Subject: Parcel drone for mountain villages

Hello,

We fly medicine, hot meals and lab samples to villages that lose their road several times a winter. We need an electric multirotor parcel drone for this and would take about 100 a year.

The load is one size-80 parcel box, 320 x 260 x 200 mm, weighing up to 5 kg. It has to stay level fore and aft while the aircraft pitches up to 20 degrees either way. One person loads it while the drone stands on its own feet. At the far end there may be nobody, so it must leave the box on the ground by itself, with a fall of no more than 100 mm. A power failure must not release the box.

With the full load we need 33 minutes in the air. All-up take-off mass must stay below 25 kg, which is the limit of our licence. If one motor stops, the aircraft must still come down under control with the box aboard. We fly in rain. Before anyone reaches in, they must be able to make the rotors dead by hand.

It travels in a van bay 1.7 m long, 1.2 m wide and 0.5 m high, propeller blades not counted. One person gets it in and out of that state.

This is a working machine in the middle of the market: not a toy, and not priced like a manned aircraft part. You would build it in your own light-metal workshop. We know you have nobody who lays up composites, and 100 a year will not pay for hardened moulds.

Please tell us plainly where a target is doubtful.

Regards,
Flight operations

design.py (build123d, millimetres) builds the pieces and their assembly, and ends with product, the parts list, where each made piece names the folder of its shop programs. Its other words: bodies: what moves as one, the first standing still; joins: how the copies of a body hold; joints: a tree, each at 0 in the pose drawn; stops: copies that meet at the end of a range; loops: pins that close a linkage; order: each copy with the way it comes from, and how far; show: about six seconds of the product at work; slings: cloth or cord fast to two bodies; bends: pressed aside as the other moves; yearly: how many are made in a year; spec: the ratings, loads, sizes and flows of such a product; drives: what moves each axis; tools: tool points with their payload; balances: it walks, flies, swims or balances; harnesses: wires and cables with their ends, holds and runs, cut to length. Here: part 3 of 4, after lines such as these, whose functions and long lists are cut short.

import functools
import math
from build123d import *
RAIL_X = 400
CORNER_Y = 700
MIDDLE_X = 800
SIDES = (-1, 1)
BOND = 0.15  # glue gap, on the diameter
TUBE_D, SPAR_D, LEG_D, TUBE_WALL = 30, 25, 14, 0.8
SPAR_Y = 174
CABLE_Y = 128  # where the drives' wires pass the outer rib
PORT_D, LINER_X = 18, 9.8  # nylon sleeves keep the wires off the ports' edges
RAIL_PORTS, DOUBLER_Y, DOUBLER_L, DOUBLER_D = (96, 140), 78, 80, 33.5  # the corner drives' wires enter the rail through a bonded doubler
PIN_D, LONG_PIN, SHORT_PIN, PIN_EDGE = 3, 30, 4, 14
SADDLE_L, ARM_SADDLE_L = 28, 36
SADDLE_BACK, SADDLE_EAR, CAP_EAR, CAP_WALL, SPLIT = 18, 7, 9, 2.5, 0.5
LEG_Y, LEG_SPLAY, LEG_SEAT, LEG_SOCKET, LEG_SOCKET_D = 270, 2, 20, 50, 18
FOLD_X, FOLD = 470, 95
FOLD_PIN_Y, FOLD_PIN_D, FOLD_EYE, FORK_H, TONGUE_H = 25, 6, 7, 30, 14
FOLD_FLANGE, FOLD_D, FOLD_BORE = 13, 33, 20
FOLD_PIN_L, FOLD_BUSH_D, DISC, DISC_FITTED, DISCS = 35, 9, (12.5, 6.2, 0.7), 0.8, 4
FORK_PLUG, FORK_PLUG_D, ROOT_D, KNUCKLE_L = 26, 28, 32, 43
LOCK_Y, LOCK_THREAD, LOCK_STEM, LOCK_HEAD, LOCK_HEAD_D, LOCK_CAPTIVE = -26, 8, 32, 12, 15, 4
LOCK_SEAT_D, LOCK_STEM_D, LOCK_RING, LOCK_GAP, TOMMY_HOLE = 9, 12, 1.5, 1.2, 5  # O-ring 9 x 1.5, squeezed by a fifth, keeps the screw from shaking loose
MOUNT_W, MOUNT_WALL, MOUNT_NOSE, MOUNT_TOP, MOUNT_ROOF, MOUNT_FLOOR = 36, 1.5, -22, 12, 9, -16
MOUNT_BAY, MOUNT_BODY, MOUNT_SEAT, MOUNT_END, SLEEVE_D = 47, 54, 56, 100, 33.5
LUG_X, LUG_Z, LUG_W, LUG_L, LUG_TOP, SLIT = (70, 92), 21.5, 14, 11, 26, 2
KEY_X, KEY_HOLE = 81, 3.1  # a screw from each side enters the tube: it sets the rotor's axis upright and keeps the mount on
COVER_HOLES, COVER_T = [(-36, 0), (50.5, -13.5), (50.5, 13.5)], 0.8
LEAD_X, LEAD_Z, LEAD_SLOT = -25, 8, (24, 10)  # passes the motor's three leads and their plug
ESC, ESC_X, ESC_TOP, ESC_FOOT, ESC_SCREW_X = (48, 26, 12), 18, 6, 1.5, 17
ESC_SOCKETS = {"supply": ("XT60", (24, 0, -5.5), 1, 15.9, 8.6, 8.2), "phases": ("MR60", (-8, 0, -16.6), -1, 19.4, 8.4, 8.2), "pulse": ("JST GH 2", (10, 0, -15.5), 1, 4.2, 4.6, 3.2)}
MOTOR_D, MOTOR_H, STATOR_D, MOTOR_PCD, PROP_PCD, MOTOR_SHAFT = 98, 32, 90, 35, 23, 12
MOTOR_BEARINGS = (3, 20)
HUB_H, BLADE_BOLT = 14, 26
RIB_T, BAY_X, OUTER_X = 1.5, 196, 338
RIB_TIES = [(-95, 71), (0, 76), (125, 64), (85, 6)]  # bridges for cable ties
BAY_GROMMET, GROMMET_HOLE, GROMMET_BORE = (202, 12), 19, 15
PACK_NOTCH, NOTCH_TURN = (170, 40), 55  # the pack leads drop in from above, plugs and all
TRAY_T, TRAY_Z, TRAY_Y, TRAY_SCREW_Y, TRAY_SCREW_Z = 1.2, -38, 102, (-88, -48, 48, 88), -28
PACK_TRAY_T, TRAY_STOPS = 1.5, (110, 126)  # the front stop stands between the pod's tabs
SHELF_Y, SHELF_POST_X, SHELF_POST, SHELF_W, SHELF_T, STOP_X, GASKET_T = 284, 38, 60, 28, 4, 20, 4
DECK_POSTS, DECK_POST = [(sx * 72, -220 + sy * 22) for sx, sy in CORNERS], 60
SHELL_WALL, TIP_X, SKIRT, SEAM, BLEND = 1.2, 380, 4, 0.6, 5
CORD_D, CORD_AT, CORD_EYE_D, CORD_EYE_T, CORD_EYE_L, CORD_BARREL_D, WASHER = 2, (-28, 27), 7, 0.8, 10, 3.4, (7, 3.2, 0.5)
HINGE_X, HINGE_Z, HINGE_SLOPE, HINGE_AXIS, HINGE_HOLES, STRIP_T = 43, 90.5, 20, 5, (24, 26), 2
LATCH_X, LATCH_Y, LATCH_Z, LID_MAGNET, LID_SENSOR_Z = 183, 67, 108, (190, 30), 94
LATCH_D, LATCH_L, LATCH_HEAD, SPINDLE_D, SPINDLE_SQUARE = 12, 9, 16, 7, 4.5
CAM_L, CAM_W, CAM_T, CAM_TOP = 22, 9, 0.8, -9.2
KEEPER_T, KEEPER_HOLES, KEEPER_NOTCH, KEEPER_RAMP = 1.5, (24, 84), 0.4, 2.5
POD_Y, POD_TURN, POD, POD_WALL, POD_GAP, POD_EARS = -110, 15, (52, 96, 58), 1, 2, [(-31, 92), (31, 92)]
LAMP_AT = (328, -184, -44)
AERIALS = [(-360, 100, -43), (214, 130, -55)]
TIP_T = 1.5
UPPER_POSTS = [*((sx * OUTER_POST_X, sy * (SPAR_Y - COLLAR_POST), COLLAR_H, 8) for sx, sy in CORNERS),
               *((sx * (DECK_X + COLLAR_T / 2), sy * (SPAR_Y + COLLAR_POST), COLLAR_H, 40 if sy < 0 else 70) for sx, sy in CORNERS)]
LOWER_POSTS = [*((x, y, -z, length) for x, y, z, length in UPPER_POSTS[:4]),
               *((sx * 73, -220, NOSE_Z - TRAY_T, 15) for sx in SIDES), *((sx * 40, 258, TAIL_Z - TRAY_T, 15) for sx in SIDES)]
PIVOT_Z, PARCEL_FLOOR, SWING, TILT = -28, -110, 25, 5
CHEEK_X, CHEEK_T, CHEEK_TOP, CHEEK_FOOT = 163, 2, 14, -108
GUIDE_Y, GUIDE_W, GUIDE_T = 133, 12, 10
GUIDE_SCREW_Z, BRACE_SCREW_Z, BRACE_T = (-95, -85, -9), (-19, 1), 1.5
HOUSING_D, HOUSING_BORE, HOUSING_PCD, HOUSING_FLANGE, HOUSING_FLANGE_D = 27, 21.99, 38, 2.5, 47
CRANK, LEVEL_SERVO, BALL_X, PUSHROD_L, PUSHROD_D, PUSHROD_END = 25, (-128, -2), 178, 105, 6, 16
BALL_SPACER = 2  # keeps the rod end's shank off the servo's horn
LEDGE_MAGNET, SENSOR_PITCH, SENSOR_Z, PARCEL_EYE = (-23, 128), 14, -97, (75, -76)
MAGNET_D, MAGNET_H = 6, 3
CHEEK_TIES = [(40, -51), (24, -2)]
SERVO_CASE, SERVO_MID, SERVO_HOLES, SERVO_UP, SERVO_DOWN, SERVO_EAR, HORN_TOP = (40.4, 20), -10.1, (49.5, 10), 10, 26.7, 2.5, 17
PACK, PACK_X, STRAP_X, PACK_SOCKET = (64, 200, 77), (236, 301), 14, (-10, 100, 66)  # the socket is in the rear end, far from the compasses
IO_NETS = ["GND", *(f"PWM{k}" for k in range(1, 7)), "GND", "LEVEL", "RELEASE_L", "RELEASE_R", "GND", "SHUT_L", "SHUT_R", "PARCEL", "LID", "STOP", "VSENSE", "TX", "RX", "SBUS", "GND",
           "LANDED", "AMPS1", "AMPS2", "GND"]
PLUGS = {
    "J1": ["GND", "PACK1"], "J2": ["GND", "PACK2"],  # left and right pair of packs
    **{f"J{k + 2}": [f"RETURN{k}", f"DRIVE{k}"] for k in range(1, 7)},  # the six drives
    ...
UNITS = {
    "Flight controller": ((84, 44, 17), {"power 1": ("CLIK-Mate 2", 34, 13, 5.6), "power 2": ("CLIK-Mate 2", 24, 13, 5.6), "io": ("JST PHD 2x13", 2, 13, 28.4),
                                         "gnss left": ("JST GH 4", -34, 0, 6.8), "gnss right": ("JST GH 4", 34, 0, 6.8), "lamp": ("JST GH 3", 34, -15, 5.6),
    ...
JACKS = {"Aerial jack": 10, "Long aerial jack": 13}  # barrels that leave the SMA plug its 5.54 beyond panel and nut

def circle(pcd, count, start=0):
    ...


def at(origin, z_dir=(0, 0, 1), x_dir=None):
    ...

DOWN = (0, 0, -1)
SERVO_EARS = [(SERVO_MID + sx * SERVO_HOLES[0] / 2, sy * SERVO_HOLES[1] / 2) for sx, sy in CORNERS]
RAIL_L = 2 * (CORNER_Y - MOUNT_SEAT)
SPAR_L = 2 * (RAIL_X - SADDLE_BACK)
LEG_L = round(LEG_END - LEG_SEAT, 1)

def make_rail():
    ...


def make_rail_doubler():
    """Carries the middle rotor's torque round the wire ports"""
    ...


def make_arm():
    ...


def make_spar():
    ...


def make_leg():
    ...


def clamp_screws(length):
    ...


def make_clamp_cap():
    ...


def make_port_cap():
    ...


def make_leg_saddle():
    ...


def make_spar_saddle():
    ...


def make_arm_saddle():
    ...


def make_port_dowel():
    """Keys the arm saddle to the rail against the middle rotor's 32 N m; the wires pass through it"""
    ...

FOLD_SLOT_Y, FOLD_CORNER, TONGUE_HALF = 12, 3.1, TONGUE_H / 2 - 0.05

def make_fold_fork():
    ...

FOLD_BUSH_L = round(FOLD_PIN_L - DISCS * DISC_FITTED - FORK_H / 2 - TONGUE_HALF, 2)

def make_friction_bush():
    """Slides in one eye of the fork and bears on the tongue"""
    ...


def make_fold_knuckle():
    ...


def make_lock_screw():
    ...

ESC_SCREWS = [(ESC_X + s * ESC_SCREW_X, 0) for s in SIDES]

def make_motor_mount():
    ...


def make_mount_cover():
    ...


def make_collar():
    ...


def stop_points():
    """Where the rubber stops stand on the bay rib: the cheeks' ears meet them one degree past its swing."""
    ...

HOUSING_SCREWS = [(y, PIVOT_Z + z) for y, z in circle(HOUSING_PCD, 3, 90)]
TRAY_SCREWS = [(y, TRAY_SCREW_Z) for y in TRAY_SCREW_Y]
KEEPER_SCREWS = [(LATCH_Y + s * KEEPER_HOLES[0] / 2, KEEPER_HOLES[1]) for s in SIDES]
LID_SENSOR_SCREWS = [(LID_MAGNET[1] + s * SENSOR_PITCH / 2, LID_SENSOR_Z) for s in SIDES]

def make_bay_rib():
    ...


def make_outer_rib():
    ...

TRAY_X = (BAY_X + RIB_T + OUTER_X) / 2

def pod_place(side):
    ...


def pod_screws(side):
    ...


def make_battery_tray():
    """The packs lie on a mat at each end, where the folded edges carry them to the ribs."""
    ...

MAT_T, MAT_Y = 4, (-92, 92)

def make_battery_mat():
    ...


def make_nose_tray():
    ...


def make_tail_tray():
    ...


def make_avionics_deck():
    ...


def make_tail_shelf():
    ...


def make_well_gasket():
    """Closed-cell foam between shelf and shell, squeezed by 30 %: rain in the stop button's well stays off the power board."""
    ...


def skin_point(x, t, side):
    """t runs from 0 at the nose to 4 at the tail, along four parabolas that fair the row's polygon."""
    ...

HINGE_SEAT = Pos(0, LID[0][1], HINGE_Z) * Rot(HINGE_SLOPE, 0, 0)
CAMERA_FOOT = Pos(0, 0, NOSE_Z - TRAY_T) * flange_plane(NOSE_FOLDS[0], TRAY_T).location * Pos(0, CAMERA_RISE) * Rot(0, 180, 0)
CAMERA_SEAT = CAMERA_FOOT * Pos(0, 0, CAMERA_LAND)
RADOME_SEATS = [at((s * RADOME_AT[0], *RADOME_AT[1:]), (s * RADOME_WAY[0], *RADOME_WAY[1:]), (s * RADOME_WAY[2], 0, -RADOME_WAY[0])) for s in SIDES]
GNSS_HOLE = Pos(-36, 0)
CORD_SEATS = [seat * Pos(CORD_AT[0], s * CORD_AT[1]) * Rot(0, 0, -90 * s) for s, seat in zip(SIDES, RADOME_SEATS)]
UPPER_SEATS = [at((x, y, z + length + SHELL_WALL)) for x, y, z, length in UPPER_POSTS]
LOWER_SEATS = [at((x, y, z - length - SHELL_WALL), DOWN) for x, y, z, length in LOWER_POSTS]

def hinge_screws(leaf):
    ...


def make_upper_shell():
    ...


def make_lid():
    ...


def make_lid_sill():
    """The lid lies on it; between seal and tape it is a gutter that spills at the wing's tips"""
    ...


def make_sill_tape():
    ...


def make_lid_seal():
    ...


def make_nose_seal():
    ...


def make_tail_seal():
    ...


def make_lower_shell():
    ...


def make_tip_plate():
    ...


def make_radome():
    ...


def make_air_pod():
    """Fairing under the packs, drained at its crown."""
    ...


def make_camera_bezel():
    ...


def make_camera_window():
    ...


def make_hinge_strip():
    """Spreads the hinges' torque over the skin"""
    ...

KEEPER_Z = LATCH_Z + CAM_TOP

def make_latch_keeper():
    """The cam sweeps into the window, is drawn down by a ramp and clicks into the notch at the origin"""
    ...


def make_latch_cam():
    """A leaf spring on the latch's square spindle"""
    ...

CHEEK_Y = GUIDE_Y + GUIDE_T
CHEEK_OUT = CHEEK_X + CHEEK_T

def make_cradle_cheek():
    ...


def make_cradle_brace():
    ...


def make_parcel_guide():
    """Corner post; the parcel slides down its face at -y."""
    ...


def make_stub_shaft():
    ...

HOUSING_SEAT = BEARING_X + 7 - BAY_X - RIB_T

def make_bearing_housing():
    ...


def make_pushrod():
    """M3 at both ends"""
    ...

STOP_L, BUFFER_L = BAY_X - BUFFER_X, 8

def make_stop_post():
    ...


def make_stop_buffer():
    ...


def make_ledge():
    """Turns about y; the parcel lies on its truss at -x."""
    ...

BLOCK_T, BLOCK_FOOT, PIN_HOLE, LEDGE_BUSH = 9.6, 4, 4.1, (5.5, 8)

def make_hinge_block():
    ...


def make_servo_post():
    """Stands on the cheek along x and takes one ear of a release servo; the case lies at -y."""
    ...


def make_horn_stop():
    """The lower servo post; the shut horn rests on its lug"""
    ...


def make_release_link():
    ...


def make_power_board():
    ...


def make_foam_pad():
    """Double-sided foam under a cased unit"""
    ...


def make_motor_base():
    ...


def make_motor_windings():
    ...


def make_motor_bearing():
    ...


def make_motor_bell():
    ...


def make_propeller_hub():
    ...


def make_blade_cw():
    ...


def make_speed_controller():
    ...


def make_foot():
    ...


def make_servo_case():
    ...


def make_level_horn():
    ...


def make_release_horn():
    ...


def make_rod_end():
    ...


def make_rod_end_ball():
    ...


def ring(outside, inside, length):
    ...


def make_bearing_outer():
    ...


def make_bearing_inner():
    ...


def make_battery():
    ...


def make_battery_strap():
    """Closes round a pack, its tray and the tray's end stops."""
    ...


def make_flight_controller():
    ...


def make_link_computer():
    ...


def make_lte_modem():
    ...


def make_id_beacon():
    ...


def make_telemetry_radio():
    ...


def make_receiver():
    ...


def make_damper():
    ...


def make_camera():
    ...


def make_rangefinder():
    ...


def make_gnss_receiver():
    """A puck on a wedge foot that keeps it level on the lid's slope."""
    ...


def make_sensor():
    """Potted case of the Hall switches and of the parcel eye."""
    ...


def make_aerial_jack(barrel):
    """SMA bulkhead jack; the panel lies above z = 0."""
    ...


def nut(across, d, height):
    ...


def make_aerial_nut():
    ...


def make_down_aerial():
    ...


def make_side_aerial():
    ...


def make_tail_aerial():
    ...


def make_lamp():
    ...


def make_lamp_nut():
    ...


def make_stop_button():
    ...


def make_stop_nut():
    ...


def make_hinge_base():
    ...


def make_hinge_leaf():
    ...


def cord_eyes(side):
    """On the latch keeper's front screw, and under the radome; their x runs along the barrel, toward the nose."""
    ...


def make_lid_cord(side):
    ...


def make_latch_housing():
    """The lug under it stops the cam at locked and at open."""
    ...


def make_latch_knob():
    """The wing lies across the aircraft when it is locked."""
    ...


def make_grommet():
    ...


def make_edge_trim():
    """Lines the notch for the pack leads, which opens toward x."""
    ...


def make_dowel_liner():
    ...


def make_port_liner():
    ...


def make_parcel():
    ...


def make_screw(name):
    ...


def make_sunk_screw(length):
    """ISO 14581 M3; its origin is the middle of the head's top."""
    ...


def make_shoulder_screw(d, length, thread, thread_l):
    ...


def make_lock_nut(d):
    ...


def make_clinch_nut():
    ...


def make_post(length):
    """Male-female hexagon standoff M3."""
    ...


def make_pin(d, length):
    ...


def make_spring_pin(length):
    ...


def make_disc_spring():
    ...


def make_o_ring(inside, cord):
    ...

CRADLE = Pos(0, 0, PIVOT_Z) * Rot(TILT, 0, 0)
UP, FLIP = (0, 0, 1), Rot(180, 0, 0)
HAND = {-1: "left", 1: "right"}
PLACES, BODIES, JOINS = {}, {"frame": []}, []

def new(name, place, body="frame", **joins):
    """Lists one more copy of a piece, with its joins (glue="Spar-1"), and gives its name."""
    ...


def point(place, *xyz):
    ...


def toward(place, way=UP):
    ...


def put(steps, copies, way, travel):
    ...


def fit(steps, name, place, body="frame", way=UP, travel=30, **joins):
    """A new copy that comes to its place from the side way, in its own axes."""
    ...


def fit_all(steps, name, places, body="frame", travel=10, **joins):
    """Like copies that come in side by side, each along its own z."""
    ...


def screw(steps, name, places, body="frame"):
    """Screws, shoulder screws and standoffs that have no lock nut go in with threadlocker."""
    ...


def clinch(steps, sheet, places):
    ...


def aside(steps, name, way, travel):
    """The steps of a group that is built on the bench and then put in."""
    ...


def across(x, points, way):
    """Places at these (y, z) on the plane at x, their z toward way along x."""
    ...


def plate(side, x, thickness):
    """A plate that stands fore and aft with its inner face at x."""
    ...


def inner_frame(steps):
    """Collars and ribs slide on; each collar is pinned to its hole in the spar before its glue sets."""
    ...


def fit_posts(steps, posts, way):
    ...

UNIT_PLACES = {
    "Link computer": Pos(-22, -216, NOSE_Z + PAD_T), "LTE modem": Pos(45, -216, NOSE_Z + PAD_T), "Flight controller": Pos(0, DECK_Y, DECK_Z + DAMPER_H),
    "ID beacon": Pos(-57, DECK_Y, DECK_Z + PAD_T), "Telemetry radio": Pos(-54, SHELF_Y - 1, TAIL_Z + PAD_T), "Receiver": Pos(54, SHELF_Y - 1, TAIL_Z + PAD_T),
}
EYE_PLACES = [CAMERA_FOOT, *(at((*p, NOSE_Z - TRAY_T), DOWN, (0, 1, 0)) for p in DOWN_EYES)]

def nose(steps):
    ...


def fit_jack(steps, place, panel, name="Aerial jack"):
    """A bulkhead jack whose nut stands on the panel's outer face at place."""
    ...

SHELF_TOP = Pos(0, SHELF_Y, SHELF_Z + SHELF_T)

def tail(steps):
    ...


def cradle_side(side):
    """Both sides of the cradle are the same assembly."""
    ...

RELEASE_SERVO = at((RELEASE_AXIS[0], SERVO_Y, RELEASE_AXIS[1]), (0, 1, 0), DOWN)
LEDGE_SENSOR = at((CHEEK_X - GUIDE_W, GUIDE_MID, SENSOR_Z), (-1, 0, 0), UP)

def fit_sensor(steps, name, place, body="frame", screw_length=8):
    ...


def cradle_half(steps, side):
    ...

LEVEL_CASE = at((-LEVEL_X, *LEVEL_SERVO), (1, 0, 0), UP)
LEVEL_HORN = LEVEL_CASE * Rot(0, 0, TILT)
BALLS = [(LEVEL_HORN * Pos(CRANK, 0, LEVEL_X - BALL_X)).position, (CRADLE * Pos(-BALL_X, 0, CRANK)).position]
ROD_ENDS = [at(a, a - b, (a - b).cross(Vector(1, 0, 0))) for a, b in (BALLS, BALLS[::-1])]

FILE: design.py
def cradle(steps):
    fit(steps, "Level servo", LEVEL_CASE, way=DOWN, travel=20)
    fit_all(steps, "Button screw M3x6", (LEVEL_CASE * Pos(p) * FLIP for p in SERVO_EARS), travel=35)
    fit(steps, "Level horn", LEVEL_HORN, "level horn")
    fit(steps, f"Spacer {BALL_SPACER}", LEVEL_HORN * Pos(CRANK, 0, HORN_TOP), "level horn")
    bench = aside(steps, "pushrod", (1, 0, 0), 20)
    fit(bench, "Pushrod", ROD_ENDS[0] * Pos(0, 0, (PUSHROD_L - (BALLS[0] - BALLS[1]).length) / 2), "pushrod")
    for place, body in zip(ROD_ENDS, ("level horn", "cradle")):
        fit(bench, "Lock nut M3", place * Pos(0, 0, -21) * FLIP, "pushrod", DOWN, 15)
        put(bench, [new("Rod end", place, "pushrod"), new("Rod end ball", place, body)], toward(place), 15)
    screw(steps, "Button screw M3x12", [LEVEL_HORN * Pos(CRANK, 0, HORN_TOP + BALL_SPACER + 6)], "level horn")
    for side, stop in zip(SIDES, stop_points()[::-1]):
        place, = across(side * BAY_X, [stop], -side)
        post = fit(steps, "Stop post", place)
        screw(steps, "Button screw M4x8", [place * Pos(0, 0, -RIB_T) * FLIP])
        fit(steps, "Stop buffer", place * Pos(0, 0, STOP_L - BUFFER_L), glue=post)
    bench = aside(steps, "cradle", DOWN, 120)
    for side in SIDES:
        cradle_half(aside(bench, f"{HAND[side]} side of the cradle", (side, 0, 0), 30), side)
        for end in SIDES:
            face = CRADLE * at((0, end * CHEEK_Y, sum(BRACE_SCREW_Z) / 2), (0, end, 0), (1, 0, 0))
            if side < 0:
                fit(bench, "Cradle brace", face, "cradle")
            screw(bench, "Button screw M3x10", (face * Pos(side * (CHEEK_X - GUIDE_W / 2), z - sum(BRACE_SCREW_Z) / 2, BRACE_T) for z in BRACE_SCREW_Z), "cradle")
    for k, side in enumerate(SIDES):
        place = at((side * (BAY_X + RIB_T), 0, PIVOT_Z), (side, 0, 0), (0, side, 0))
        seat = place * Pos(0, 0, HOUSING_SEAT - 7)
        bench = aside(steps, f"{HAND[side]} bearing", (side, 0, 0), 25)
        housing = fit(bench, "Bearing housing", place)
        put(bench, [new("Bearing outer ring", seat, press=housing), new("Bearing inner ring", seat, "cradle", press=f"Stub shaft-{k + 1}")], (-side, 0, 0), 15)
        screw(steps, "Button screw M3x6", across(side * (BAY_X + RIB_T + HOUSING_FLANGE), HOUSING_SCREWS, side))
    crank = CRADLE * at((-CHEEK_OUT, 0, CRANK), (-1, 0, 0), UP)
    fit(steps, "Spacer 10", crank, "cradle", (0, 1, 0))
    screw(steps, "Sunk screw M3x25", [crank * Pos(0, 0, -CHEEK_T) * FLIP], "cradle")
    steps.append({"put": [new("Lock nut M3", crank * Pos(0, 0, BALL_X + 3 - CHEEK_OUT), "cradle")], "path": [[-8, 0, 0], [0, 0, 150]]})


def battery_bays(steps):
    for side in SIDES:
        bench = aside(steps, f"{HAND[side]} battery tray", DOWN, 50)
        tray = fit(bench, "Battery tray", Pos(side * TRAY_X, 0, TRAY_Z - PACK_TRAY_T))
        clinch(bench, tray, (Pos(*p, TRAY_Z) for p in pod_screws(side)))
        fit_all(bench, "Battery mat", (Pos(side * TRAY_X, y, TRAY_Z) for y in MAT_Y), glue=tray)
        screw(steps, "Button screw M3x6", across(side * (BAY_X + RIB_T + PACK_TRAY_T), TRAY_SCREWS, side))
        screw(steps, "Button screw M3x6", across(side * (OUTER_X - PACK_TRAY_T), TRAY_SCREWS, -side))
        fit_all(steps, f"Spacer {POD_GAP}", (at((*p, TRAY_Z - PACK_TRAY_T), DOWN) for p in pod_screws(side)))
        fit(steps, "Air pod", pod_place(side))
        screw(steps, "Button screw M3x6", (at((*p, TRAY_Z - PACK_TRAY_T - POD_GAP - POD_WALL), DOWN) for p in pod_screws(side)))
        fit(steps, "Latch keeper", plate(side, BAY_X + RIB_T, KEEPER_T) * Pos(LATCH_Y, KEEPER_Z), way=(0, 0, side))
        screw(steps, "Button screw M3x6", across(side * (BAY_X + RIB_T + KEEPER_T), KEEPER_SCREWS[1:], side))
    fit_sensor(steps, "Hall switch", LID_SENSOR, screw_length=10)
    fit_all(steps, "Nut M2", across(BAY_X + RIB_T, LID_SENSOR_SCREWS, 1), travel=5)


LID_SENSOR = across(BAY_X, [(LID_MAGNET[1], LID_SENSOR_Z)], -1)[0]


def fold_place(side):
    return Pos(side * FOLD_X, 0) * Rot(0, 90 - 90 * side, 0)


def fit_cap(steps, saddle_copy, place, name="Clamp cap", length=SADDLE_L):
    rail = f"Rail-{len(PLACES['Rail'])}"
    JOINS.append([saddle_copy, rail, "clamp"])
    fit(steps, name, place, way=DOWN, travel=20, clamp=rail)
    screw(steps, "Cap screw M3x16", (place * at((*p, -CAP_EAR), DOWN) for p in clamp_screws(length)))


def side_frame(steps, side):
    out, arm, fold = (side, 0, 0), f"{HAND[side]} arm", fold_place(side)
    tip = fit(steps, "Tip plate", plate(side, SPAR_L / 2 - TIP_T, TIP_T), way=(0, 0, side))
    clamps = [at((side * RAIL_X, end * SPAR_Y, 0), (-side, 0, 0), UP) for end in SIDES]
    saddles = [fit(steps, "Spar saddle", place, way=DOWN, travel=40, glue=f"Spar-{k + 1}") for k, place in enumerate(clamps)]
    JOINS.extend([tip, copy, "glue"] for copy in saddles)
    for end, copy in zip(SIDES, saddles):
        fit(steps, "Spar pin", at((side * (SPAR_L / 2 - PIN_EDGE), end * (SPAR_Y - LONG_PIN / 2), 0), (0, end, 0)), travel=35, press=copy)
    bench = aside(steps, f"{HAND[side]} side frame", out, 40)
    rail = fit(bench, "Rail", Pos(side * RAIL_X, 0) * Rot(0, 90 - 90 * side, 0))
    doubler = fit(bench, "Rail doubler", at((side * RAIL_X, DOUBLER_Y, 0), (0, 1, 0), (-side, 0, 0)), travel=RAIL_L / 2, glue=rail)
    fit_all(bench, "Port liner", across(side * (RAIL_X - LINER_X), [(y, 0) for y in RAIL_PORTS], -side), glue=doubler)
    root = at((side * RAIL_X, 0, 0), out, UP)
    root_saddle = fit(bench, "Arm saddle", root)
    dowel = fit(bench, "Port dowel", root * Pos(0, 0, SADDLE_BACK + 2), travel=50, glue=root_saddle)
    fit(bench, "Dowel liner", root * Pos(0, 0, LINER_X), travel=50, glue=dowel)
    fit_cap(bench, root_saddle, root, "Port cap", ARM_SADDLE_L)
    fit(bench, "Port liner", root * FLIP * Pos(0, 0, LINER_X), travel=15, glue=f"Port cap-{1 + (side > 0)}")
    fit(bench, "Fold fork", fold, way=(1, 0, 0), travel=40, glue=root_saddle)
    knuckle = fit(bench, "Fold knuckle", fold, arm, (1, 0, 0))
    fit(bench, "Friction bush", fold * Pos(0, FOLD_PIN_Y, TONGUE_HALF))
    top = Pos(side * FOLD_X, FOLD_PIN_Y, TONGUE_HALF + FOLD_BUSH_L if side > 0 else FORK_H / 2)
    for k in range(DISCS):
        put(bench, [new("Disc spring", top * Pos(0, 0, (k // 2 * 2 + 1) * DISC_FITTED) * Rot(180 * (k + 1), 0, 0))], UP, 10)
    pin = top * Pos(0, 0, DISCS * DISC_FITTED - FOLD_PIN_L)
    fit(bench, "Fold pin", pin, travel=50)
    fit(bench, "Lock nut M5", pin * FLIP)
    fit(bench, "Arm", fold * at((FOLD_FLANGE, 0, 0), (1, 0, 0), (0, 1, 0)), arm, travel=40, glue=knuckle)
    for way, d, body, socket in ((-1, ROOT_D, "frame", root_saddle), (1, FOLD_D, arm, knuckle)):
        for end in SIDES:
            fit(bench, "Arm pin", fold * at((way * (FOLD_FLANGE + PIN_EDGE), end * (d / 2 - SHORT_PIN), 0), (0, end, 0)), body, travel=8, press=socket)
    for name, rise in (("Lock O-ring", LOCK_GAP / 2), ("Lock screw", 0)):
        fit(bench, name, fold * at((FOLD_FLANGE + rise, LOCK_Y, 0), (1, 0, 0)), f"{HAND[side]} lock")
    for end in SIDES:
        hip = Pos(side * RAIL_X, end * LEG_Y) * Rot(0, 180 - side * LEG_SPLAY, 0)
        socket = fit(bench, "Leg saddle", hip)
        fit_cap(bench, socket, hip)
        leg = fit(bench, "Leg", hip * Pos(0, 0, LEG_SEAT), travel=40, glue=socket)
        fit(bench, "Foot", hip * Pos(0, 0, LEG_SEAT + LEG_L) * FLIP, way=DOWN, travel=40, glue=leg)
    for copy, place in zip(saddles, clamps):
        fit_cap(steps, copy, place)


# Rotors: mount, the body that carries it, and 1 for anticlockwise seen from above; neighbours turn against each other
ROTORS = {f"{HAND[side]} {name} rotor": (Pos(side * x, y) * Rot(0, 0, heading), body, side * turn) for side in SIDES for name, x, y, heading, body, turn in (
    ("front", RAIL_X, -CORNER_Y, 90, "frame", 1), ("middle", MIDDLE_X, 0, 90 + 90 * side, f"{HAND[side]} arm", -1), ("rear", RAIL_X, CORNER_Y, -90, "frame", 1))}


def drive_pods(steps):
    tubes = ["Rail-1", "Arm-1", "Rail-1", "Rail-2", "Arm-2", "Rail-2"]
    for (rotor, (place, body, _)), tube_copy in zip(ROTORS.items(), tubes):
        mount = fit(steps, "Motor mount", place, body, (-1, 0, 0), 50, clamp=tube_copy)
        for s in SIDES:
            screw(steps, "Button screw M3x5", [place * at((KEY_X, s * MOUNT_W / 2, 0), (0, s, 0))], body)
        screw(steps, "Cap screw M3x12", (place * at((x, LUG_W / 2, LUG_Z), (0, 1, 0)) for x in LUG_X), body)
        seat = place * Pos(0, 0, MOUNT_TOP)
        motor = [new("Motor base", seat, body), new("Motor windings", seat, body), *(new("Motor bearing", seat * Pos(0, 0, z), body) for z in MOTOR_BEARINGS)]
        put(steps, [*motor, new("Motor bell", seat, rotor)], UP, 30)
        screw(steps, "Button screw M4x8", (place * at((*p, MOUNT_ROOF), DOWN) for p in circle(MOTOR_PCD, 4, 45)), body)
    for place, body, _ in ROTORS.values():  # each is plugged in under its pod, and slid home on thermal paste
        steps.append({"put": [new("Speed controller", place * Pos(ESC_X, 0, ESC_TOP), body)], "path": [toward(place, (-10, 0, 0)), [0, 0, -40]]})
        screw(steps, "Button screw M2.5x6", (place * at((*p, ESC_TOP - ESC_FOOT), DOWN) for p in ESC_SCREWS), body)


def close_pods(steps):
    for place, body, _ in ROTORS.values():
        under = place * Pos(0, 0, MOUNT_FLOOR - COVER_T)
        fit(steps, "Mount cover", under, body, DOWN)
        screw(steps, "Button screw M2.5x6", (under * Pos(p) * FLIP for p in COVER_HOLES), body)


def propellers(steps):
    for rotor, (place, _, turn) in ROTORS.items():
        hub, hand = place * Pos(0, 0, MOUNT_TOP + MOTOR_H) * Rot(0, 0, 90), "CCW" if turn > 0 else "CW"
        put(steps, [new(f"Hub {hand}", hub, rotor), *(new(f"Blade {hand}", hub * Rot(0, 0, a), rotor) for a in (0, 180))], UP, 20)
        screw(steps, "Cap screw M3x16", (hub * Pos(*p, HUB_H - 3) for p in circle(PROP_PCD, 4, 45)), rotor)


LAMP_PLACE = at(LAMP_AT, DOWN)
AERIAL_PLACES = [at(p, DOWN, (1, 0, 0)) for p in AERIALS]
PACK_PLACES = [Pos(side * x, 0, TRAY_Z + MAT_T) for side in SIDES for x in PACK_X]


def belly(steps):
    fit_posts(steps, LOWER_POSTS, DOWN)
    bench = aside(steps, "belly", DOWN, 140)
    shell = fit(bench, "Lower shell", Pos())
    for name in ("Camera window", "Camera bezel"):
        fit(bench, name, CAMERA_SEAT, glue=shell)
    for name, way in (("Nose seal", 1), ("Tail seal", -1)):
        fit(bench, name, Pos(), way=(0, way, 0), travel=10, glue=shell)
    fit(bench, "Lamp", LAMP_PLACE)
    fit(bench, "Lamp nut", LAMP_PLACE * Pos(0, 0, -SHELL_WALL) * FLIP)
    for place in AERIAL_PLACES:
        fit_jack(bench, place, SHELL_WALL)
    screw(steps, "Button screw M3x6", LOWER_SEATS)


def load(steps):
    fit_posts(steps, UPPER_POSTS, UP)
    for place in PACK_PLACES:
        pack = fit(steps, "Battery", place, travel=140)
        steps.append({"put": [new("Battery strap", place * Pos(STRAP_X, 0), tie=pack)], "in_place": "tied"})
        JOINS.append([steps[-1]["put"][0], f"Battery tray-{1 + (place.position.X > 0)}", "tie"])
    fit(steps, "Parcel", CRADLE * Pos(0, 0, PARCEL_FLOOR), "parcel", travel=240)


LATCH_PLACES = [Pos(side * LATCH_X, LATCH_Y, LATCH_Z) * Rot(0, 0, 90 - 90 * side) for side in SIDES]
CORDS = {side: f"Lid cord {hand}" for side, hand in HAND.items()}


def back(steps):
    bench = aside(steps, "back", UP, 140)
    shell = fit(bench, "Upper shell", Pos())
    tape = fit(bench, "Sill tape", Pos(), way=DOWN, travel=140, glue=shell)
    sill = fit(bench, "Lid sill", Pos(), way=DOWN, travel=140, glue=tape)
    fit(bench, "Lid seal", Pos(), travel=140, glue=sill)
    lid = fit(bench, "Lid", Pos(), "lid")
    for side in SIDES:
        seat = HINGE_SEAT * Pos(side * HINGE_X, 0)
        put(bench, [new("Hinge base", seat), new("Hinge leaf", seat, "lid")], toward(seat), 15)
    for leaf, body in zip(SIDES, ("frame", "lid")):
        screw(bench, "Button screw M3x12", (p * Pos(0, 0, 3) for p in hinge_screws(leaf)), body)
        fit(bench, "Hinge strip", HINGE_SEAT * Pos(0, leaf * HINGE_HOLES[1] / 2, -SHELL_WALL) * FLIP, body, travel=10)
        fit_all(bench, "Lock nut M3", (p * Pos(0, 0, -SHELL_WALL - STRIP_T) * FLIP for p in hinge_screws(leaf)), body)
    for side, seat in zip(SIDES, CORD_SEATS):
        fit(bench, "Washer M3", seat, "lid", travel=10)
        screw(bench, "Button screw M3x8", [seat * Pos(0, 0, WASHER[2])], "lid")
        fit(bench, CORDS[side], Pos(), way=toward(seat, DOWN), travel=80)
        fit(bench, "Lock nut M3", cord_eyes(side)[1] * Pos(0, 0, CORD_EYE_T), "lid", travel=10)
    for seat in RADOME_SEATS:
        fit(bench, "GNSS receiver", seat, "lid", glue=lid)
        fit(bench, "Radome", seat * Pos(0, 0, BOND / 2), "lid", travel=50, glue=lid)
    fit(bench, "Magnet", at((*LID_MAGNET, LATCH_Z - SHELL_WALL), DOWN), "lid", glue=lid)
    for side, place in zip(SIDES, LATCH_PLACES):
        put(bench, [new("Latch housing", place, "lid"), new("Latch knob", place, f"{HAND[side]} latch")], UP, 30)
        fit(bench, "Latch nut", place * Pos(0, 0, -SHELL_WALL) * FLIP, "lid", travel=15)
    screw(steps, "Button screw M3x6", UPPER_SEATS)
    for side, place in zip(SIDES, LATCH_PLACES):
        under = place * Pos(0, 0, CAM_TOP - CAM_T)
        steps.append({"put": [new("Latch cam", under, f"{HAND[side]} latch")], "path": [[0, 0, -3], [-side * 60, 0, 0], [0, 0, -260]]})
        screw(steps, "Button screw M3x6", [under * FLIP], f"{HAND[side]} latch")
        steps.append({"put": [new("Button screw M3x6", cord_eyes(side)[0] * Pos(0, 0, CORD_EYE_T))], "path": [[side * 7, 0, 0], [0, 0, -30], [-side * 22, 0, 0], [0, 0, -220]]})
    for name, place in zip(("Down aerial", "Side aerial", "Tail aerial"), (*AERIAL_PLACES, SHELF_TOP)):
        fit(steps, name, place * Pos(0, 0, 2), travel=12)


ORDER = []
inner_frame(ORDER)
nose(ORDER)
tail(ORDER)
cradle(ORDER)
battery_bays(ORDER)
side_frame(ORDER, -1)
side_frame(ORDER, 1)
drive_pods(ORDER)
belly(ORDER)
load(ORDER)
close_pods(ORDER)
back(ORDER)
propellers(ORDER)

# ---------------------------------------------------------------- wiring
# Rails:
#   VBAT 44.4 V (50.4 full), 60 A in hover, 180 A peak: two series pairs of packs, each with its own 100 A fuse and its own shunt (J1, J2; 90 A peak each)
#   DRIVE1 to 6, 10 A in hover, 18 A with one rotor lost, 30 A peak: each behind a 30 A fuse and a switch (J3 to J8) to its speed controller, and from there by three phases (34 A peak) to its motor
#   +5VA 5 A, converter U1 behind F1: flight controller and what plugs into it, 1.1 A (J12)
#   +5VB 5 A, converter U2 behind F2: link computer with modem and cameras, 2.3 A, and the flight controller's second input (J13); 3.6 A if +5VA fails
#   +5VR and +5VS, from whichever of the two is alive: radios behind F5, switches behind F4
#   +7V4 5 A, converter U3 behind F3: levelling servo (J16) and release servos (J14, J15)
# The flight controller sends all pulses and reads all switches, the voltage and both pack currents through J11; GNSS, beacon, rangefinder and lamp plug into it.
# On the ground the stop button (J18) takes the power from all six drives and the servos; it opens its circuit when pressed, so a broken wire does the same. In the air it is locked out, and the rotors are stopped from the hand controller.

# Free lengths of each harness, from end or hold to the next
FREE = {
    **{rotor.replace("rotor", "phases"): [32] for rotor in ROTORS},
    "left packs": [130, 86, 61, 120],
    "right packs": [130, 86, 49, 100],
    **{f"{hand} drives": [52, 41, 70, 53, 41, 70, 61, 41, 70, 100, 63, 120, 100, 63, 750, 280, 245, 48, 515] for hand in HAND.values()},
    "stop button": [50],
    "telemetry radio": [34],
    "receiver": [36],
    "modem": [60],
    "front camera": [75],
    "rangefinder": [115, 90],
    "computer link": [100],
    "beacon": [45],
    "lamp": [130, 145, 105],
    "tail aerial": [75],
    "side aerial": [165, 112],
    "left cradle": [40, 120, 90, 44, 95, 105, 108, 75],
    "right cradle": [40, 120, 50, 60, 80, 100, 105, 110, 75],
    "levelling servo": [95, 100, 130, 195, 70],
    "nose trunk": [50, 45, 50, 60, 60, 190, 130, 100, 140, 75, 100, 75, 45, 55, 110],
    "left GNSS": [70, 135, 230, 100],
    "right GNSS": [70, 135, 230, 100],
    "down camera": [110],
    "down aerial": [80, 145, 150, 110, 135, 140],
}
HARNESSES = []
X, Y = (1, 0, 0), (0, 1, 0)


def spot(*xyz):
    return point(Pos(*xyz))


def on_board(ref, **more):
    return {"board": "Power board-1", "ref": ref, **more}


def socket(unit_name, name, **more):
    size, sockets = UNITS[unit_name]
    plug, x, y, _ = sockets[name]
    return {"on": f"{unit_name}-1", "by": plug, "at": point(UNIT_PLACES[unit_name], x, y, size[2]), "out": list(UP), "row": list(X), "keyed": "labelled, and cut to reach", **more}


def lead(copy, place, xyz, out, row=Y, by="lead", **more):
    return {"on": copy, "by": by, "at": point(place, *xyz), "out": toward(place, out), "row": toward(place, row), **more}


def tie(copy, xyz, along, place=Pos()):
    return {"tie": copy, "at": point(place, *xyz), "along": toward(place, along)}


def spar_tie(end, x, angle, bundle):
    """A tie on a spar; the angle counts from the top toward the nose or tail."""
    z, y = circle(SPAR_D + bundle + 0.6, 1, angle)[0]
    return tie(f"Spar-{1 + (end > 0)}", (x, end * (SPAR_Y + y), z), X)


def skin_bond(copy, x, t, side, along):
    """A bonded saddle on the inside of the skin, for a cable that runs along x or y."""
    ways = {X: skin_point(x + 1, t, side) - skin_point(x - 1, t, side), Y: skin_point(x, t + 0.01, side) - skin_point(x, t - 0.01, side)}
    inside = skin_point(x, t, side) - ways[X].cross(ways[Y]).normalized() * side * (SHELL_WALL + 1.6)
    return {"by": "glue", "on": copy, "at": spot(*inside), "along": toward(Pos(), ways[along].normalized())}


def sealant(copy, xyz):
    """A bead of silicone that beds the wires in a bore."""
    return {"by": "glue", "on": copy, "at": spot(*xyz), "along": list(X)}


def breakout(xyz, along):
    return {"at": spot(*xyz), "along": list(along)}


def colour(net):
    return "black" if net.startswith(("GND", "RETURN")) else "red" if net.startswith(("+", "DRIVE")) else "white"


def pin_to_pin(a, b, nets, size="AWG26 PTFE", amps=0.3, first=1):
    """Wires from pin first of a onward to pin 1 of b onward."""
    return [[net, f"{a}.{first + k}", f"{b}.{k + 1}", f"{size} {colour(net)}", amps if colour(net) != "white" else 0.02] for k, net in enumerate(nets)]


def harness(name, after, ends, holds, runs, wires):
    """Each run is its cover, then its ends, holds and points."""
    lengths, laid = iter(FREE.get(name, [])), []
    for cover, *stations in runs:
        via = [item for station in stations[:-1] for item in ([station, next(lengths, 0)] if isinstance(station, str) else [station])] + stations[-1:]
        laid.append({"via": via, "cover": cover} if cover else via)
    HARNESSES.append({"name": name, "after": after, "ends": ends, "holds": holds, "runs": laid, "wires": wires})


def lead_between(name, after, a, b, nets, points, amps=0.3):
    harness(name, after, {"a": a, "b": b}, {}, [["twisted", "a", *(spot(*p) for p in points), "b"]], pin_to_pin("a", "b", nets, "AWG28 PTFE", amps))


def pack_harness(side):
    """Plugs at both ends; it is made on the bench and drops into the rib's notch."""
    n = side > 0
    packs = {name: lead(f"Battery-{2 * n + k + 1}", PACK_PLACES[2 * n + k], PACK_SOCKET, Y, X, "XT90", keyed="either pack takes either plug") for k, name in enumerate(("inner", "outer"))}
    harness(f"{HAND[side]} packs", "Battery strap-4", {"board": on_board(f"J{n + 1}", keyed="only it has sockets, the packs' plugs have pins"), **packs},
            {"spar": spar_tie(1, side * 140, 0, 12.4), "fork": breakout((side * 216, 165, 40), (-side * 0.96, 0.28, 0))},
            [[None, "board", spot(side * 70, 198, 48), spot(side * 100, 186, 36), "spar", spot(side * BAY_X, *PACK_NOTCH), "fork"], [None, "fork", "inner"], [None, "fork", "outer"]],
            [[f"PACK{n + 1}", "board.2", "inner.2", "AWG8 silicone red", 30], ["MID", "inner.1", "outer.2", "AWG8 silicone blue", 30], ["GND", "board.1", "outer.1", "AWG8 silicone black", 30]])


def esc_socket(drive, place, name, **more):
    plug, mouth, way, *_ = ESC_SOCKETS[name]
    return lead(f"Speed controller-{drive}", place * Pos(ESC_X, 0, ESC_TOP), mouth, (way, 0, 0), by=plug, **more)


def drive_harness(side):
    """The plugs at the board and in the middle pod go on after threading."""
    n, ends, holds, runs, wires = side > 0, {"signals": on_board(f"J{9 + (side > 0)}", fitted_in_place=True)}, {}, [], []
    for k, name in enumerate(("front", "middle", "rear")):
        drive, place = 3 * n + k + 1, ROTORS[f"{HAND[side]} {name} rotor"][0]
        ends[name], ends[f"{name} pulse"] = esc_socket(drive, place, "supply", fitted_in_place=name == "middle"), esc_socket(drive, place, "pulse")
        ends[f"{name} plug"] = on_board(f"J{drive + 2}", keyed="all six carry the same supply", fitted_in_place=True)
        holds[f"{name} pod"] = {"at": point(place, MOUNT_END - 5, 0, 0), "along": toward(place, X)}
        runs += [[None, f"{name} plug", "fan"], [None, f"{name} pod", name], ["twisted", f"{name} pod", point(place, MOUNT_SEAT, 0, -7.5), f"{name} pulse"]]
        wires += pin_to_pin(f"{name} plug", name, PLUGS[f"J{drive + 2}"], "AWG12 silicone", 18)
        wires += [[net, f"signals.{2 * k + 1 + j}", f"{name} pulse.{1 + j}", f"AWG26 PTFE {colour(net)}", 0.02] for j, net in enumerate((f"PWM{drive}", "GND"))]
        harness(f"{HAND[side]} {name} phases", "Speed controller-6",
                {"motor": lead(f"Motor base-{drive}", place, (LEAD_X, 0, LEAD_Z), DOWN, pitch=5), "esc": esc_socket(drive, place, "phases")}, {},
                [[None, "motor", "esc"]], [[phase, f"motor.{j + 1}", f"esc.{j + 1}", "AWG12 silicone black", 16] for j, phase in enumerate("UVW")])
    to = lambda *points: [spot(side * x, y, z) for x, y, z in points]
    front, rear = RAIL_PORTS
    holds.update({f"{name} port": sealant(f"Port liner-{3 * n + k + 1}", (side * (RAIL_X - LINER_X - 6), y, 0)) for k, (name, y) in enumerate((("front", front), ("rear", rear)))})
    harness(f"{HAND[side]} drives", "Motor base-6", ends,
            {**holds, "fan": breakout((side * 112, 218, 32), (side * 0.8, -0.45, -0.4)), "spar": spar_tie(1, side * 156, 75, 14), "wing": spar_tie(1, side * 262, 0, 14),
             "tip": sealant(f"Grommet-{3 * n + 3}", (side * (OUTER_X + RIB_T / 2), CABLE_Y, 0)), "arm": sealant(f"Fold knuckle-{n + 1}", (side * (FOLD_X + 10), 4, 0))},
            [*runs, ["twisted", "signals", *to((70, 256, 22)), "fan"],
             ["ties", "fan", "spar", *to((BAY_X, *BAY_GROMMET)), "wing", *to((312, 133, 3)), "tip"],
             ["twisted", "tip", "front port"], ["twisted", "front port", *to((RAIL_X + 3, front - 25, 0), (RAIL_X, 0, -9), (RAIL_X, -500, 0)), "front pod"],
             ["twisted", "tip", *to((362, 112, -8), (360, 60, 0), (358, 18, 0), (385, 0, 2), (415, 0, 1)), "arm", "middle pod"],
             ["twisted", "tip", "rear port"], ["twisted", "rear port", *to((RAIL_X + 3, rear + 25, 0), (RAIL_X, 500, 0)), "rear pod"]], wires)


def cradle_harness(side):
    n, here, ref = side > 0, cradle_side(side), f"J{14 + (side > 0)}"
    cheek, x, (y, z) = f"Cradle cheek-{n + 1}", CHEEK_OUT + 3, CHEEK_TIES[1]
    ends = {"board": on_board(ref), "servo": lead(f"Release servo-{n + 1}", here * RELEASE_SERVO, (SERVO_MID - SERVO_CASE[0] / 2, 0, 4 - SERVO_DOWN), (-1, 0, 0)),
            "shut": lead(f"Hall switch-{n + 1}", here * LEDGE_SENSOR, (10, 0, 3), X)}
    wires = pin_to_pin("board", "servo", PLUGS[ref][:3], "AWG22 silicone", 1) + pin_to_pin("board", "shut", PLUGS[ref][3:6], "AWG26 silicone", 0.02, 4)
    runs = [["bonded", "shut", point(here, 146, 141, -64), "guide", point(here, x + 2, 134, -56), "low"]]
    if side > 0:
        ends["eye"] = lead("Parcel sensor-1", here, (x, PARCEL_EYE[0], PARCEL_EYE[1] + 4), UP)
        wires += pin_to_pin("board", "eye", PLUGS[ref][6:], "AWG26 silicone", 0.02, 7)
        runs.append(["bonded", "eye", "low"])
    under_shaft = [point(here, x + 4, 0, -18)]
    runs += [[None, "low", *under_shaft * (side < 0), "pivot"], ["bonded", "servo", *under_shaft * (side > 0), "pivot"],
             ["braid", "pivot", spot(side * 176, 38, 0), "rib", spot(side * 191, 145, 16), "spar", spot(side * 88, 172, 24), "inner", spot(side * 32, 192, 22), "board"]]
    harness(f"{HAND[side]} cradle", "Speed controller-6", ends,
            {"guide": {"by": "glue", "on": f"Parcel guide-{2 * n + 2}", "at": point(here, CHEEK_X - GUIDE_W / 2, CHEEK_Y + 2.5, -58), "along": toward(here, X)},
             "low": tie(cheek, (x - 0.8, *CHEEK_TIES[0]), Y, here), "pivot": tie(cheek, (x, side * y, z), UP, here),
             "rib": tie(f"Bay rib-{n + 1}", (side * (BAY_X - 3.2), *RIB_TIES[3]), Y), "spar": spar_tie(1, side * 160, -25, 5), "inner": spar_tie(1, side * 62, 0, 5)}, runs, wires)


def rib_ties(side, bundle):
    return {f"rib {k + 1}": tie(f"Bay rib-{1 + (side > 0)}", (side * (BAY_X - bundle / 2 - 0.3), *p), Y) for k, p in enumerate(RIB_TIES[:3])}


def trunk_harnesses():
    harness("levelling servo", "Speed controller-6",
            {"board": on_board("J16"), "servo": lead("Level servo-1", LEVEL_CASE, (SERVO_MID + SERVO_CASE[0] / 2, 0, 4 - SERVO_DOWN), X)},
            {**rib_ties(-1, 4.4), "spar": spar_tie(1, -35, -30, 4.4)},
            [["braid", "servo", spot(-216, -132, 30), spot(-BAY_X, -126, 42), spot(-190, -114, 60), "rib 1", "rib 2", "rib 3", spot(-165, 160, 56), spot(-90, 166, 34), "spar",
              spot(-14, 190, 20), "board"]], pin_to_pin("board", "servo", PLUGS["J16"], "AWG22 silicone", 1.5))
    harness("nose trunk", "Battery strap-4",
            {"io plug": on_board("J11"), "feed a": on_board("J12"), "feed b": on_board("J13"), "lid plug": on_board("J17"), "io": socket("Flight controller", "io"),
             "power 1": socket("Flight controller", "power 1"), "power 2": socket("Flight controller", "power 2"), "computer": socket("Link computer", "power"),
             "lid": lead("Hall switch-3", Pos(BAY_X - 3, LID_MAGNET[1], LID_SENSOR_Z), (0, 0, -4), DOWN)},
            {**rib_ties(1, 7), "tail": breakout((8, 204, 32), (0, -0.8, 0.6)), "rear": spar_tie(1, 42, -25, 7),
             "front": spar_tie(-1, 128, 0, 6.8), "nose": breakout((62, -192, 36), (0.9, 0.4, -0.17))},
            [*([None, end, "tail"] for end in ("io plug", "feed a", "feed b", "lid plug")),
             ["braid", "tail", "rear", spot(88, 166, 36), spot(168, 160, 58), "rib 3", "rib 2", "rib 1", spot(180, -155, 48), "front", spot(88, -180, 27), "nose"], ["bonded", "lid", spot(190, 70, 82), "rib 3"],
             *([None, "nose", end] for end in ("io", "power 1", "power 2")), ["twisted", "nose", spot(44, -191, 20), spot(36, -189.5, -8), spot(16, -200, -28), "computer"]],
            pin_to_pin("io plug", "io", IO_NETS, amps=0.1) + pin_to_pin("feed a", "power 1", PLUGS["J12"], "AWG24 PTFE", 1.1)
            + pin_to_pin("feed b", "power 2", PLUGS["J13"][:2], "AWG24 PTFE", 1.1) + pin_to_pin("feed b", "computer", PLUGS["J13"][2:], "AWG22 PTFE", 2.3, 3)
            + pin_to_pin("lid plug", "lid", PLUGS["J17"], amps=0.02))


CAN_NETS, USB_NETS = ["+5V", "CAN_H", "CAN_L", "GND"], ["+5V", "D-", "D+", "GND"]


def nose_harnesses():
    controller, computer = functools.partial(socket, "Flight controller"), functools.partial(socket, "Link computer")
    lead_between("modem", "LTE modem-1", computer("modem"), socket("LTE modem", "usb"), USB_NETS, [(30, -224, -34)], 0.5)
    lead_between("front camera", "LTE modem-1", computer("front camera"), lead("Camera-1", CAMERA_FOOT, (0, 13, 8), Y, X), USB_NETS, [(-20, -248, -22)])
    lead_between("down camera", "LTE modem-1", computer("down camera"), lead("Camera-2", EYE_PLACES[1], (0, -13, 6), (0, -1, 0), X), USB_NETS,
                 [(-52, -248, -38), (-48, -254, -62), (-46, -250, -77), (-46, -230, -79)])
    harness("rangefinder", "ID beacon-1", {"a": controller("range"), "b": lead("Rangefinder-1", EYE_PLACES[2], (0, 13, 6), Y, X)},
            {"post": tie(f"Standoff {DECK_POST}-2", (DECK_POSTS[1][0], DECK_POSTS[1][1] - 4, -40), UP)},
            [["twisted", "a", spot(28, -246, 26), spot(62, -254, -4), "post", spot(62, -255, -64), spot(50, -250, -78), spot(46, -230, -80), "b"]],
            pin_to_pin("a", "b", ["+5V", "SCL", "SDA", "GND"], "AWG28 PTFE"))
    lead_between("computer link", "ID beacon-1", controller("link"), computer("link", after="LTE modem-1"), ["TX>RX", "RX>TX", "GND"], [(-12, -248, 24), (-10, -254, -8), (-12, -240, -30)])
    lead_between("beacon", "ID beacon-1", controller("beacon"), socket("ID beacon", "can"), CAN_NETS, [(-46, -232, 27)])
    harness("lamp", "Speed controller-6", {"a": controller("lamp"), "b": lead("Lamp-1", LAMP_PLACE, (0, 0, -6), DOWN)},
            {"inner": spar_tie(-1, 135, 80, 1.8), "outer": spar_tie(-1, 270, 130, 1.8)},
            [["twisted", "a", spot(55, -228, 30), spot(88, -208, 22), "inner", spot(200, -202, 0), "outer", spot(320, -188, -20), "b"]],
            pin_to_pin("a", "b", ["+5V", "FLASH", "GND"], "AWG28 PTFE", 0.1))
    for n, (side, seat) in enumerate(zip(SIDES, RADOME_SEATS)):
        harness(f"{HAND[side]} GNSS", "Battery strap-4", {"a": controller(f"gnss {HAND[side]}"), "b": lead(f"GNSS receiver-{n + 1}", seat, (-12, 0, 3), (-1, 0, 0))},
                {"wing": skin_bond("Lid-1", side * 215, 1.8, 1, X), "edge": skin_bond("Lid-1", side * 115, 1.45, 1, Y), "spar": spar_tie(-1, side * 50, -20, 2)},
                [["twisted", "b", point(seat * GNSS_HOLE), "wing", "edge", spot(side * 100, -158, 58), "spar", spot(side * 26, -192, 44), "a"]],
                pin_to_pin("a", "b", CAN_NETS, "AWG28 PTFE", 0.1))


def coax(name, after, a, jack, place, holds, stations, d=1.13):
    harness(name, after, {"a": a, "b": lead(jack, place, (-3, 0, -6), (-1, 0, 0))}, holds, [[None, "a", *stations, "b"]], [])
    HARNESSES[-1]["cables"] = [{"kind": "coax", "d": d, "from": "a", "to": "b"}]


def tail_harnesses():
    after = "@tail shelf"
    harness("stop button", after, {"board": on_board("J18"), "button": lead("Stop button-1", SHELF_TOP, (STOP_X, 0, -31), DOWN, X, "solder", pitch=8)}, {},
            [["twisted", "board", spot(15, 267, 0), spot(18, 277, -10), "button"]], pin_to_pin("board", "button", PLUGS["J18"], amps=0.02))
    for side, name, ref in zip(SIDES, ("Telemetry radio", "Receiver"), ("J19", "J20")):
        harness(name.lower(), after, {"board": on_board(ref), "unit": socket(name, "data")}, {}, [["twisted", "board", spot(side * 54, 268, 3), "unit"]],
                pin_to_pin("board", "unit", PLUGS[ref], "AWG28 PTFE", 0.1))
    coax("tail aerial", after, socket("Telemetry radio", "aerial", exit=list(X), row=list(Y)), "Long aerial jack-1", SHELF_TOP * Pos(0, 0, -SHELF_T), {}, [spot(-28, 292, 6)])
    left, right = (place * Pos(0, 0, -SHELL_WALL) for place in AERIAL_PLACES)
    coax("down aerial", "Speed controller-6", socket("LTE modem", "aerial", exit=list(Y), after="LTE modem-1"), "Aerial jack-1", left * Rot(0, 0, -90),
         {"inner": spar_tie(-1, 15, 180, 1.4), "middle": spar_tie(-1, -118, 150, 1.4), "outer": spar_tie(-1, -250, 180, 1.4),
          "tip": sealant("Grommet-2", (-OUTER_X - RIB_T / 2, -CABLE_Y, 1 - GROMMET_BORE / 2)), "rib": tie("Outer rib-1", (-OUTER_X - RIB_T - 1, -15, -27), Y)},
         [spot(52, -180, -40), "inner", spot(-88, -172, -24), "middle", spot(-197, -186, -33), "outer", spot(-315, -134, -10), "tip", spot(-356, -108, -8), "rib", spot(-356, 40, -22)], 1.37)
    coax("side aerial", "Speed controller-6", socket("Receiver", "aerial", exit=list(X), row=list(Y)), "Aerial jack-2", right, {"spar": spar_tie(1, 165, 150, 1.2)},
         [spot(95, 262, -16), "spar", spot(188, 160, -30), spot(194, 134, -44)])


for wired_side in SIDES:
    pack_harness(wired_side)
    drive_harness(wired_side)
    cradle_harness(wired_side)
trunk_harnesses()
nose_harnesses()
tail_harnesses()


# ---------------------------------------------------------------- the aircraft

def copies(name, shape):
    return [place * shape for place in PLACES[name]]


if __name__ == "__main__":
    assembly = Compound(children=[
        *copies("Spar", make_spar()),  # Spar
        *copies("Collar", make_collar()),  # Collar
        *copies("Spar pin", make_spring_pin(LONG_PIN)),  # Spar pin
        *copies("Bay rib", make_bay_rib()),  # Bay rib
        *copies("Clinch nut", make_clinch_nut()),  # Clinch nut
        *copies("Grommet", make_grommet()),  # Grommet
        *copies("Edge trim", make_edge_trim()),  # Edge trim
        *copies("Button screw M3x8", make_screw("ISO7380 M3x8")),  # Button screw M3x8
        *copies("Outer rib", make_outer_rib()),  # Outer rib
        *copies("Nose tray", make_nose_tray()),  # Nose tray
        *copies("Camera", make_camera()),  # Camera
        *copies("Button screw M3x6", make_screw("ISO7380 M3x6")),  # Button screw M3x6
        *copies("Rangefinder", make_rangefinder()),  # Rangefinder
        *copies("Foam pad", make_foam_pad()),  # Foam pad
        *copies("Link computer", make_link_computer()),  # Link computer
        *copies("LTE modem", make_lte_modem()),  # LTE modem
        *copies("Standoff 60", make_post(60)),  # Standoff 60
        *copies("Avionics deck", make_avionics_deck()),  # Avionics deck
        *copies("Damper", make_damper()),  # Damper
        *copies("Flight controller", make_flight_controller()),  # Flight controller
        *copies("ID beacon", make_id_beacon()),  # ID beacon
        *copies("Tail tray", make_tail_tray()),  # Tail tray
        *copies("Standoff 8", make_post(8)),  # Standoff 8
        *copies("Power board", make_power_board()),  # Power board
        *copies("Telemetry radio", make_telemetry_radio()),  # Telemetry radio
        *copies("Receiver", make_receiver()),  # Receiver
        *copies("Tail shelf", make_tail_shelf()),  # Tail shelf
        *copies("Stop button", make_stop_button()),  # Stop button
        *copies("Stop button nut", make_stop_nut()),  # Stop button nut
        *copies("Aerial jack", make_aerial_jack(JACKS["Aerial jack"])),  # Aerial jack
        *copies("Long aerial jack", make_aerial_jack(JACKS["Long aerial jack"])),  # Long aerial jack
        *copies("Aerial nut", make_aerial_nut()),  # Aerial nut
        *copies("Well gasket", make_well_gasket()),  # Well gasket
        *copies("Level servo", make_servo_case()),  # Level servo
        *copies("Level horn", make_level_horn()),  # Level horn
        *copies("Pushrod", make_pushrod()),  # Pushrod
        *copies("Lock nut M3", make_lock_nut(3)),  # Lock nut M3
        *copies("Rod end", make_rod_end()),  # Rod end
        *copies("Rod end ball", make_rod_end_ball()),  # Rod end ball
        *copies("Button screw M3x10", make_screw("ISO7380 M3x10")),  # Button screw M3x10
        *copies("Stop post", make_stop_post()),  # Stop post
        *copies("Button screw M4x8", make_screw("ISO7380 M4x8")),  # Button screw M4x8
        *copies("Stop buffer", make_stop_buffer()),  # Stop buffer
        *copies("Cradle cheek", make_cradle_cheek()),  # Cradle cheek
        *copies("Stub shaft", make_stub_shaft()),  # Stub shaft
        *copies("Release servo", make_servo_case()),  # Release servo
        *copies("Release horn", make_release_horn()),  # Release horn
        *copies("Servo post", make_servo_post()),  # Servo post
        *copies("Horn stop", make_horn_stop()),  # Horn stop
        *copies("Ledge", make_ledge()),  # Ledge
        *copies("Magnet", make_pin(MAGNET_D, MAGNET_H)),  # Magnet
        *copies("Hinge block", make_hinge_block()),  # Hinge block
        *copies("Ledge bush", ring(LEDGE_BUSH[0] + 0.04, 4.04, LEDGE_BUSH[1])),  # Ledge bush
        *copies("Ledge pin", make_shoulder_screw(4, 10, 3, 7)),  # Ledge pin
        *copies("Parcel guide", make_parcel_guide()),  # Parcel guide
        *copies("Cap screw M3x16", make_screw("ISO4762 M3x16")),  # Cap screw M3x16
        *copies("Hall switch", make_sensor()),  # Hall switch
        *copies("Cap screw M2x12", make_screw("ISO4762 M2x12")),  # Cap screw M2x12
        *copies("Release link", make_release_link()),  # Release link
        *copies("Link pin", make_shoulder_screw(4, 4, 3, 4)),  # Link pin
        *copies("Cradle brace", make_cradle_brace()),  # Cradle brace
        *copies("Parcel sensor", make_sensor()),  # Parcel sensor
        *copies("Cap screw M2x8", make_screw("ISO4762 M2x8")),  # Cap screw M2x8
        *copies("Bearing housing", make_bearing_housing()),  # Bearing housing
        *copies("Bearing outer ring", make_bearing_outer()),  # Bearing outer ring
        *copies("Bearing inner ring", make_bearing_inner()),  # Bearing inner ring
        *copies("Spacer 10", ring(8, 3.2, 10)),  # Spacer 10
        *copies("Sunk screw M3x6", make_sunk_screw(6)),  # Sunk screw M3x6
        *copies("Sunk screw M3x8", make_sunk_screw(8)),  # Sunk screw M3x8
        *copies("Sunk screw M3x25", make_sunk_screw(25)),  # Sunk screw M3x25
        *copies("Button screw M3x5", make_screw("ISO7380 M3x5")),  # Button screw M3x5
        *copies("Button screw M3x12", make_screw("ISO7380 M3x12")),  # Button screw M3x12
        *copies("Battery tray", make_battery_tray()),  # Battery tray
        *copies("Battery mat", make_battery_mat()),  # Battery mat
        *copies("Spacer 2", ring(6, 3.2, 2)),  # Spacer 2
        *copies("Air pod", make_air_pod()),  # Air pod
        *copies("Latch keeper", make_latch_keeper()),  # Latch keeper
        *copies("Cap screw M2x10", make_screw("ISO4762 M2x10")),  # Cap screw M2x10
        *copies("Nut M2", nut(4, 2, 1.6)),  # Nut M2
        *copies("Tip plate", make_tip_plate()),  # Tip plate
        *copies("Spar saddle", make_spar_saddle()),  # Spar saddle
        *copies("Rail", make_rail()),  # Rail
        *copies("Rail doubler", make_rail_doubler()),  # Rail doubler
        *copies("Arm saddle", make_arm_saddle()),  # Arm saddle
        *copies("Port dowel", make_port_dowel()),  # Port dowel
        *copies("Dowel liner", make_dowel_liner()),  # Dowel liner
        *copies("Port cap", make_port_cap()),  # Port cap
        *copies("Port liner", make_port_liner()),  # Port liner
        *copies("Fold fork", make_fold_fork()),  # Fold fork
        *copies("Fold knuckle", make_fold_knuckle()),  # Fold knuckle
        *copies("Friction bush", make_friction_bush()),  # Friction bush
        *copies("Disc spring", make_disc_spring()),  # Disc spring
        *copies("Arm pin", make_spring_pin(SHORT_PIN)),  # Arm pin
        *copies("Fold pin", make_shoulder_screw(FOLD_PIN_D, FOLD_PIN_L, 5, 9.5)),  # Fold pin
        *copies("Lock nut M5", make_lock_nut(5)),  # Lock nut M5
        *copies("Lock O-ring", make_o_ring(LOCK_SEAT_D, LOCK_RING)),  # Lock O-ring
        *copies("Lock screw", make_lock_screw()),  # Lock screw
        *copies("Arm", make_arm()),  # Arm
        *copies("Leg saddle", make_leg_saddle()),  # Leg saddle
        *copies("Clamp cap", make_clamp_cap()),  # Clamp cap
        *copies("Leg", make_leg()),  # Leg
        *copies("Foot", make_foot()),  # Foot
        *copies("Motor mount", make_motor_mount()),  # Motor mount
        *copies("Cap screw M3x12", make_screw("ISO4762 M3x12")),  # Cap screw M3x12
        *copies("Motor base", make_motor_base()),  # Motor base
        *copies("Motor windings", make_motor_windings()),  # Motor windings
        *copies("Motor bearing", make_motor_bearing()),  # Motor bearing
        *copies("Motor bell", make_motor_bell()),  # Motor bell
        *copies("Speed controller", make_speed_controller()),  # Speed controller
        *copies("Standoff 15", make_post(15)),  # Standoff 15
        *copies("Lower shell", make_lower_shell()),  # Lower shell
        *copies("Nose seal", make_nose_seal()),  # Nose seal
        *copies("Tail seal", make_tail_seal()),  # Tail seal
        *copies("Camera window", make_camera_window()),  # Camera window
        *copies("Camera bezel", make_camera_bezel()),  # Camera bezel
        *copies("Lamp", make_lamp()),  # Lamp
        *copies("Lamp nut", make_lamp_nut()),  # Lamp nut
        *copies("Standoff 40", make_post(40)),  # Standoff 40
        *copies("Standoff 70", make_post(70)),  # Standoff 70
        *copies("Battery", make_battery()),  # Battery
        *copies("Battery strap", make_battery_strap()),  # Battery strap
        *copies("Parcel", make_parcel()),  # Parcel
        *copies("Mount cover", make_mount_cover()),  # Mount cover
        *copies("Button screw M2.5x6", make_screw("ISO7380 M2.5x6")),  # Button screw M2.5x6
        *copies("Upper shell", make_upper_shell()),  # Upper shell
        *copies("Sill tape", make_sill_tape()),  # Sill tape
        *copies("Lid sill", make_lid_sill()),  # Lid sill
        *copies("Lid seal", make_lid_seal()),  # Lid seal
        *copies("Lid", make_lid()),  # Lid
        *copies("Hinge base", make_hinge_base()),  # Hinge base
        *copies("Hinge leaf", make_hinge_leaf()),  # Hinge leaf
        *copies("Hinge strip", make_hinge_strip()),  # Hinge strip
        *copies("Washer M3", ring(*WASHER)),  # Washer M3
        *copies("Lid cord left", make_lid_cord(-1)),  # Lid cord left
        *copies("Lid cord right", make_lid_cord(1)),  # Lid cord right
        *copies("GNSS receiver", make_gnss_receiver()),  # GNSS receiver
        *copies("Radome", make_radome()),  # Radome
        *copies("Latch housing", make_latch_housing()),  # Latch housing
        *copies("Latch nut", nut(14, LATCH_D, 3)),  # Latch nut
        *copies("Latch knob", make_latch_knob()),  # Latch knob
        *copies("Latch cam", make_latch_cam()),  # Latch cam
        *copies("Down aerial", make_down_aerial()),  # Down aerial
        *copies("Side aerial", make_side_aerial()),  # Side aerial
        *copies("Tail aerial", make_tail_aerial()),  # Tail aerial
        *copies("Hub CW", make_propeller_hub()),  # Hub CW
        *copies("Blade CW", make_blade_cw()),  # Blade CW
        *copies("Hub CCW", make_propeller_hub()),  # Hub CCW
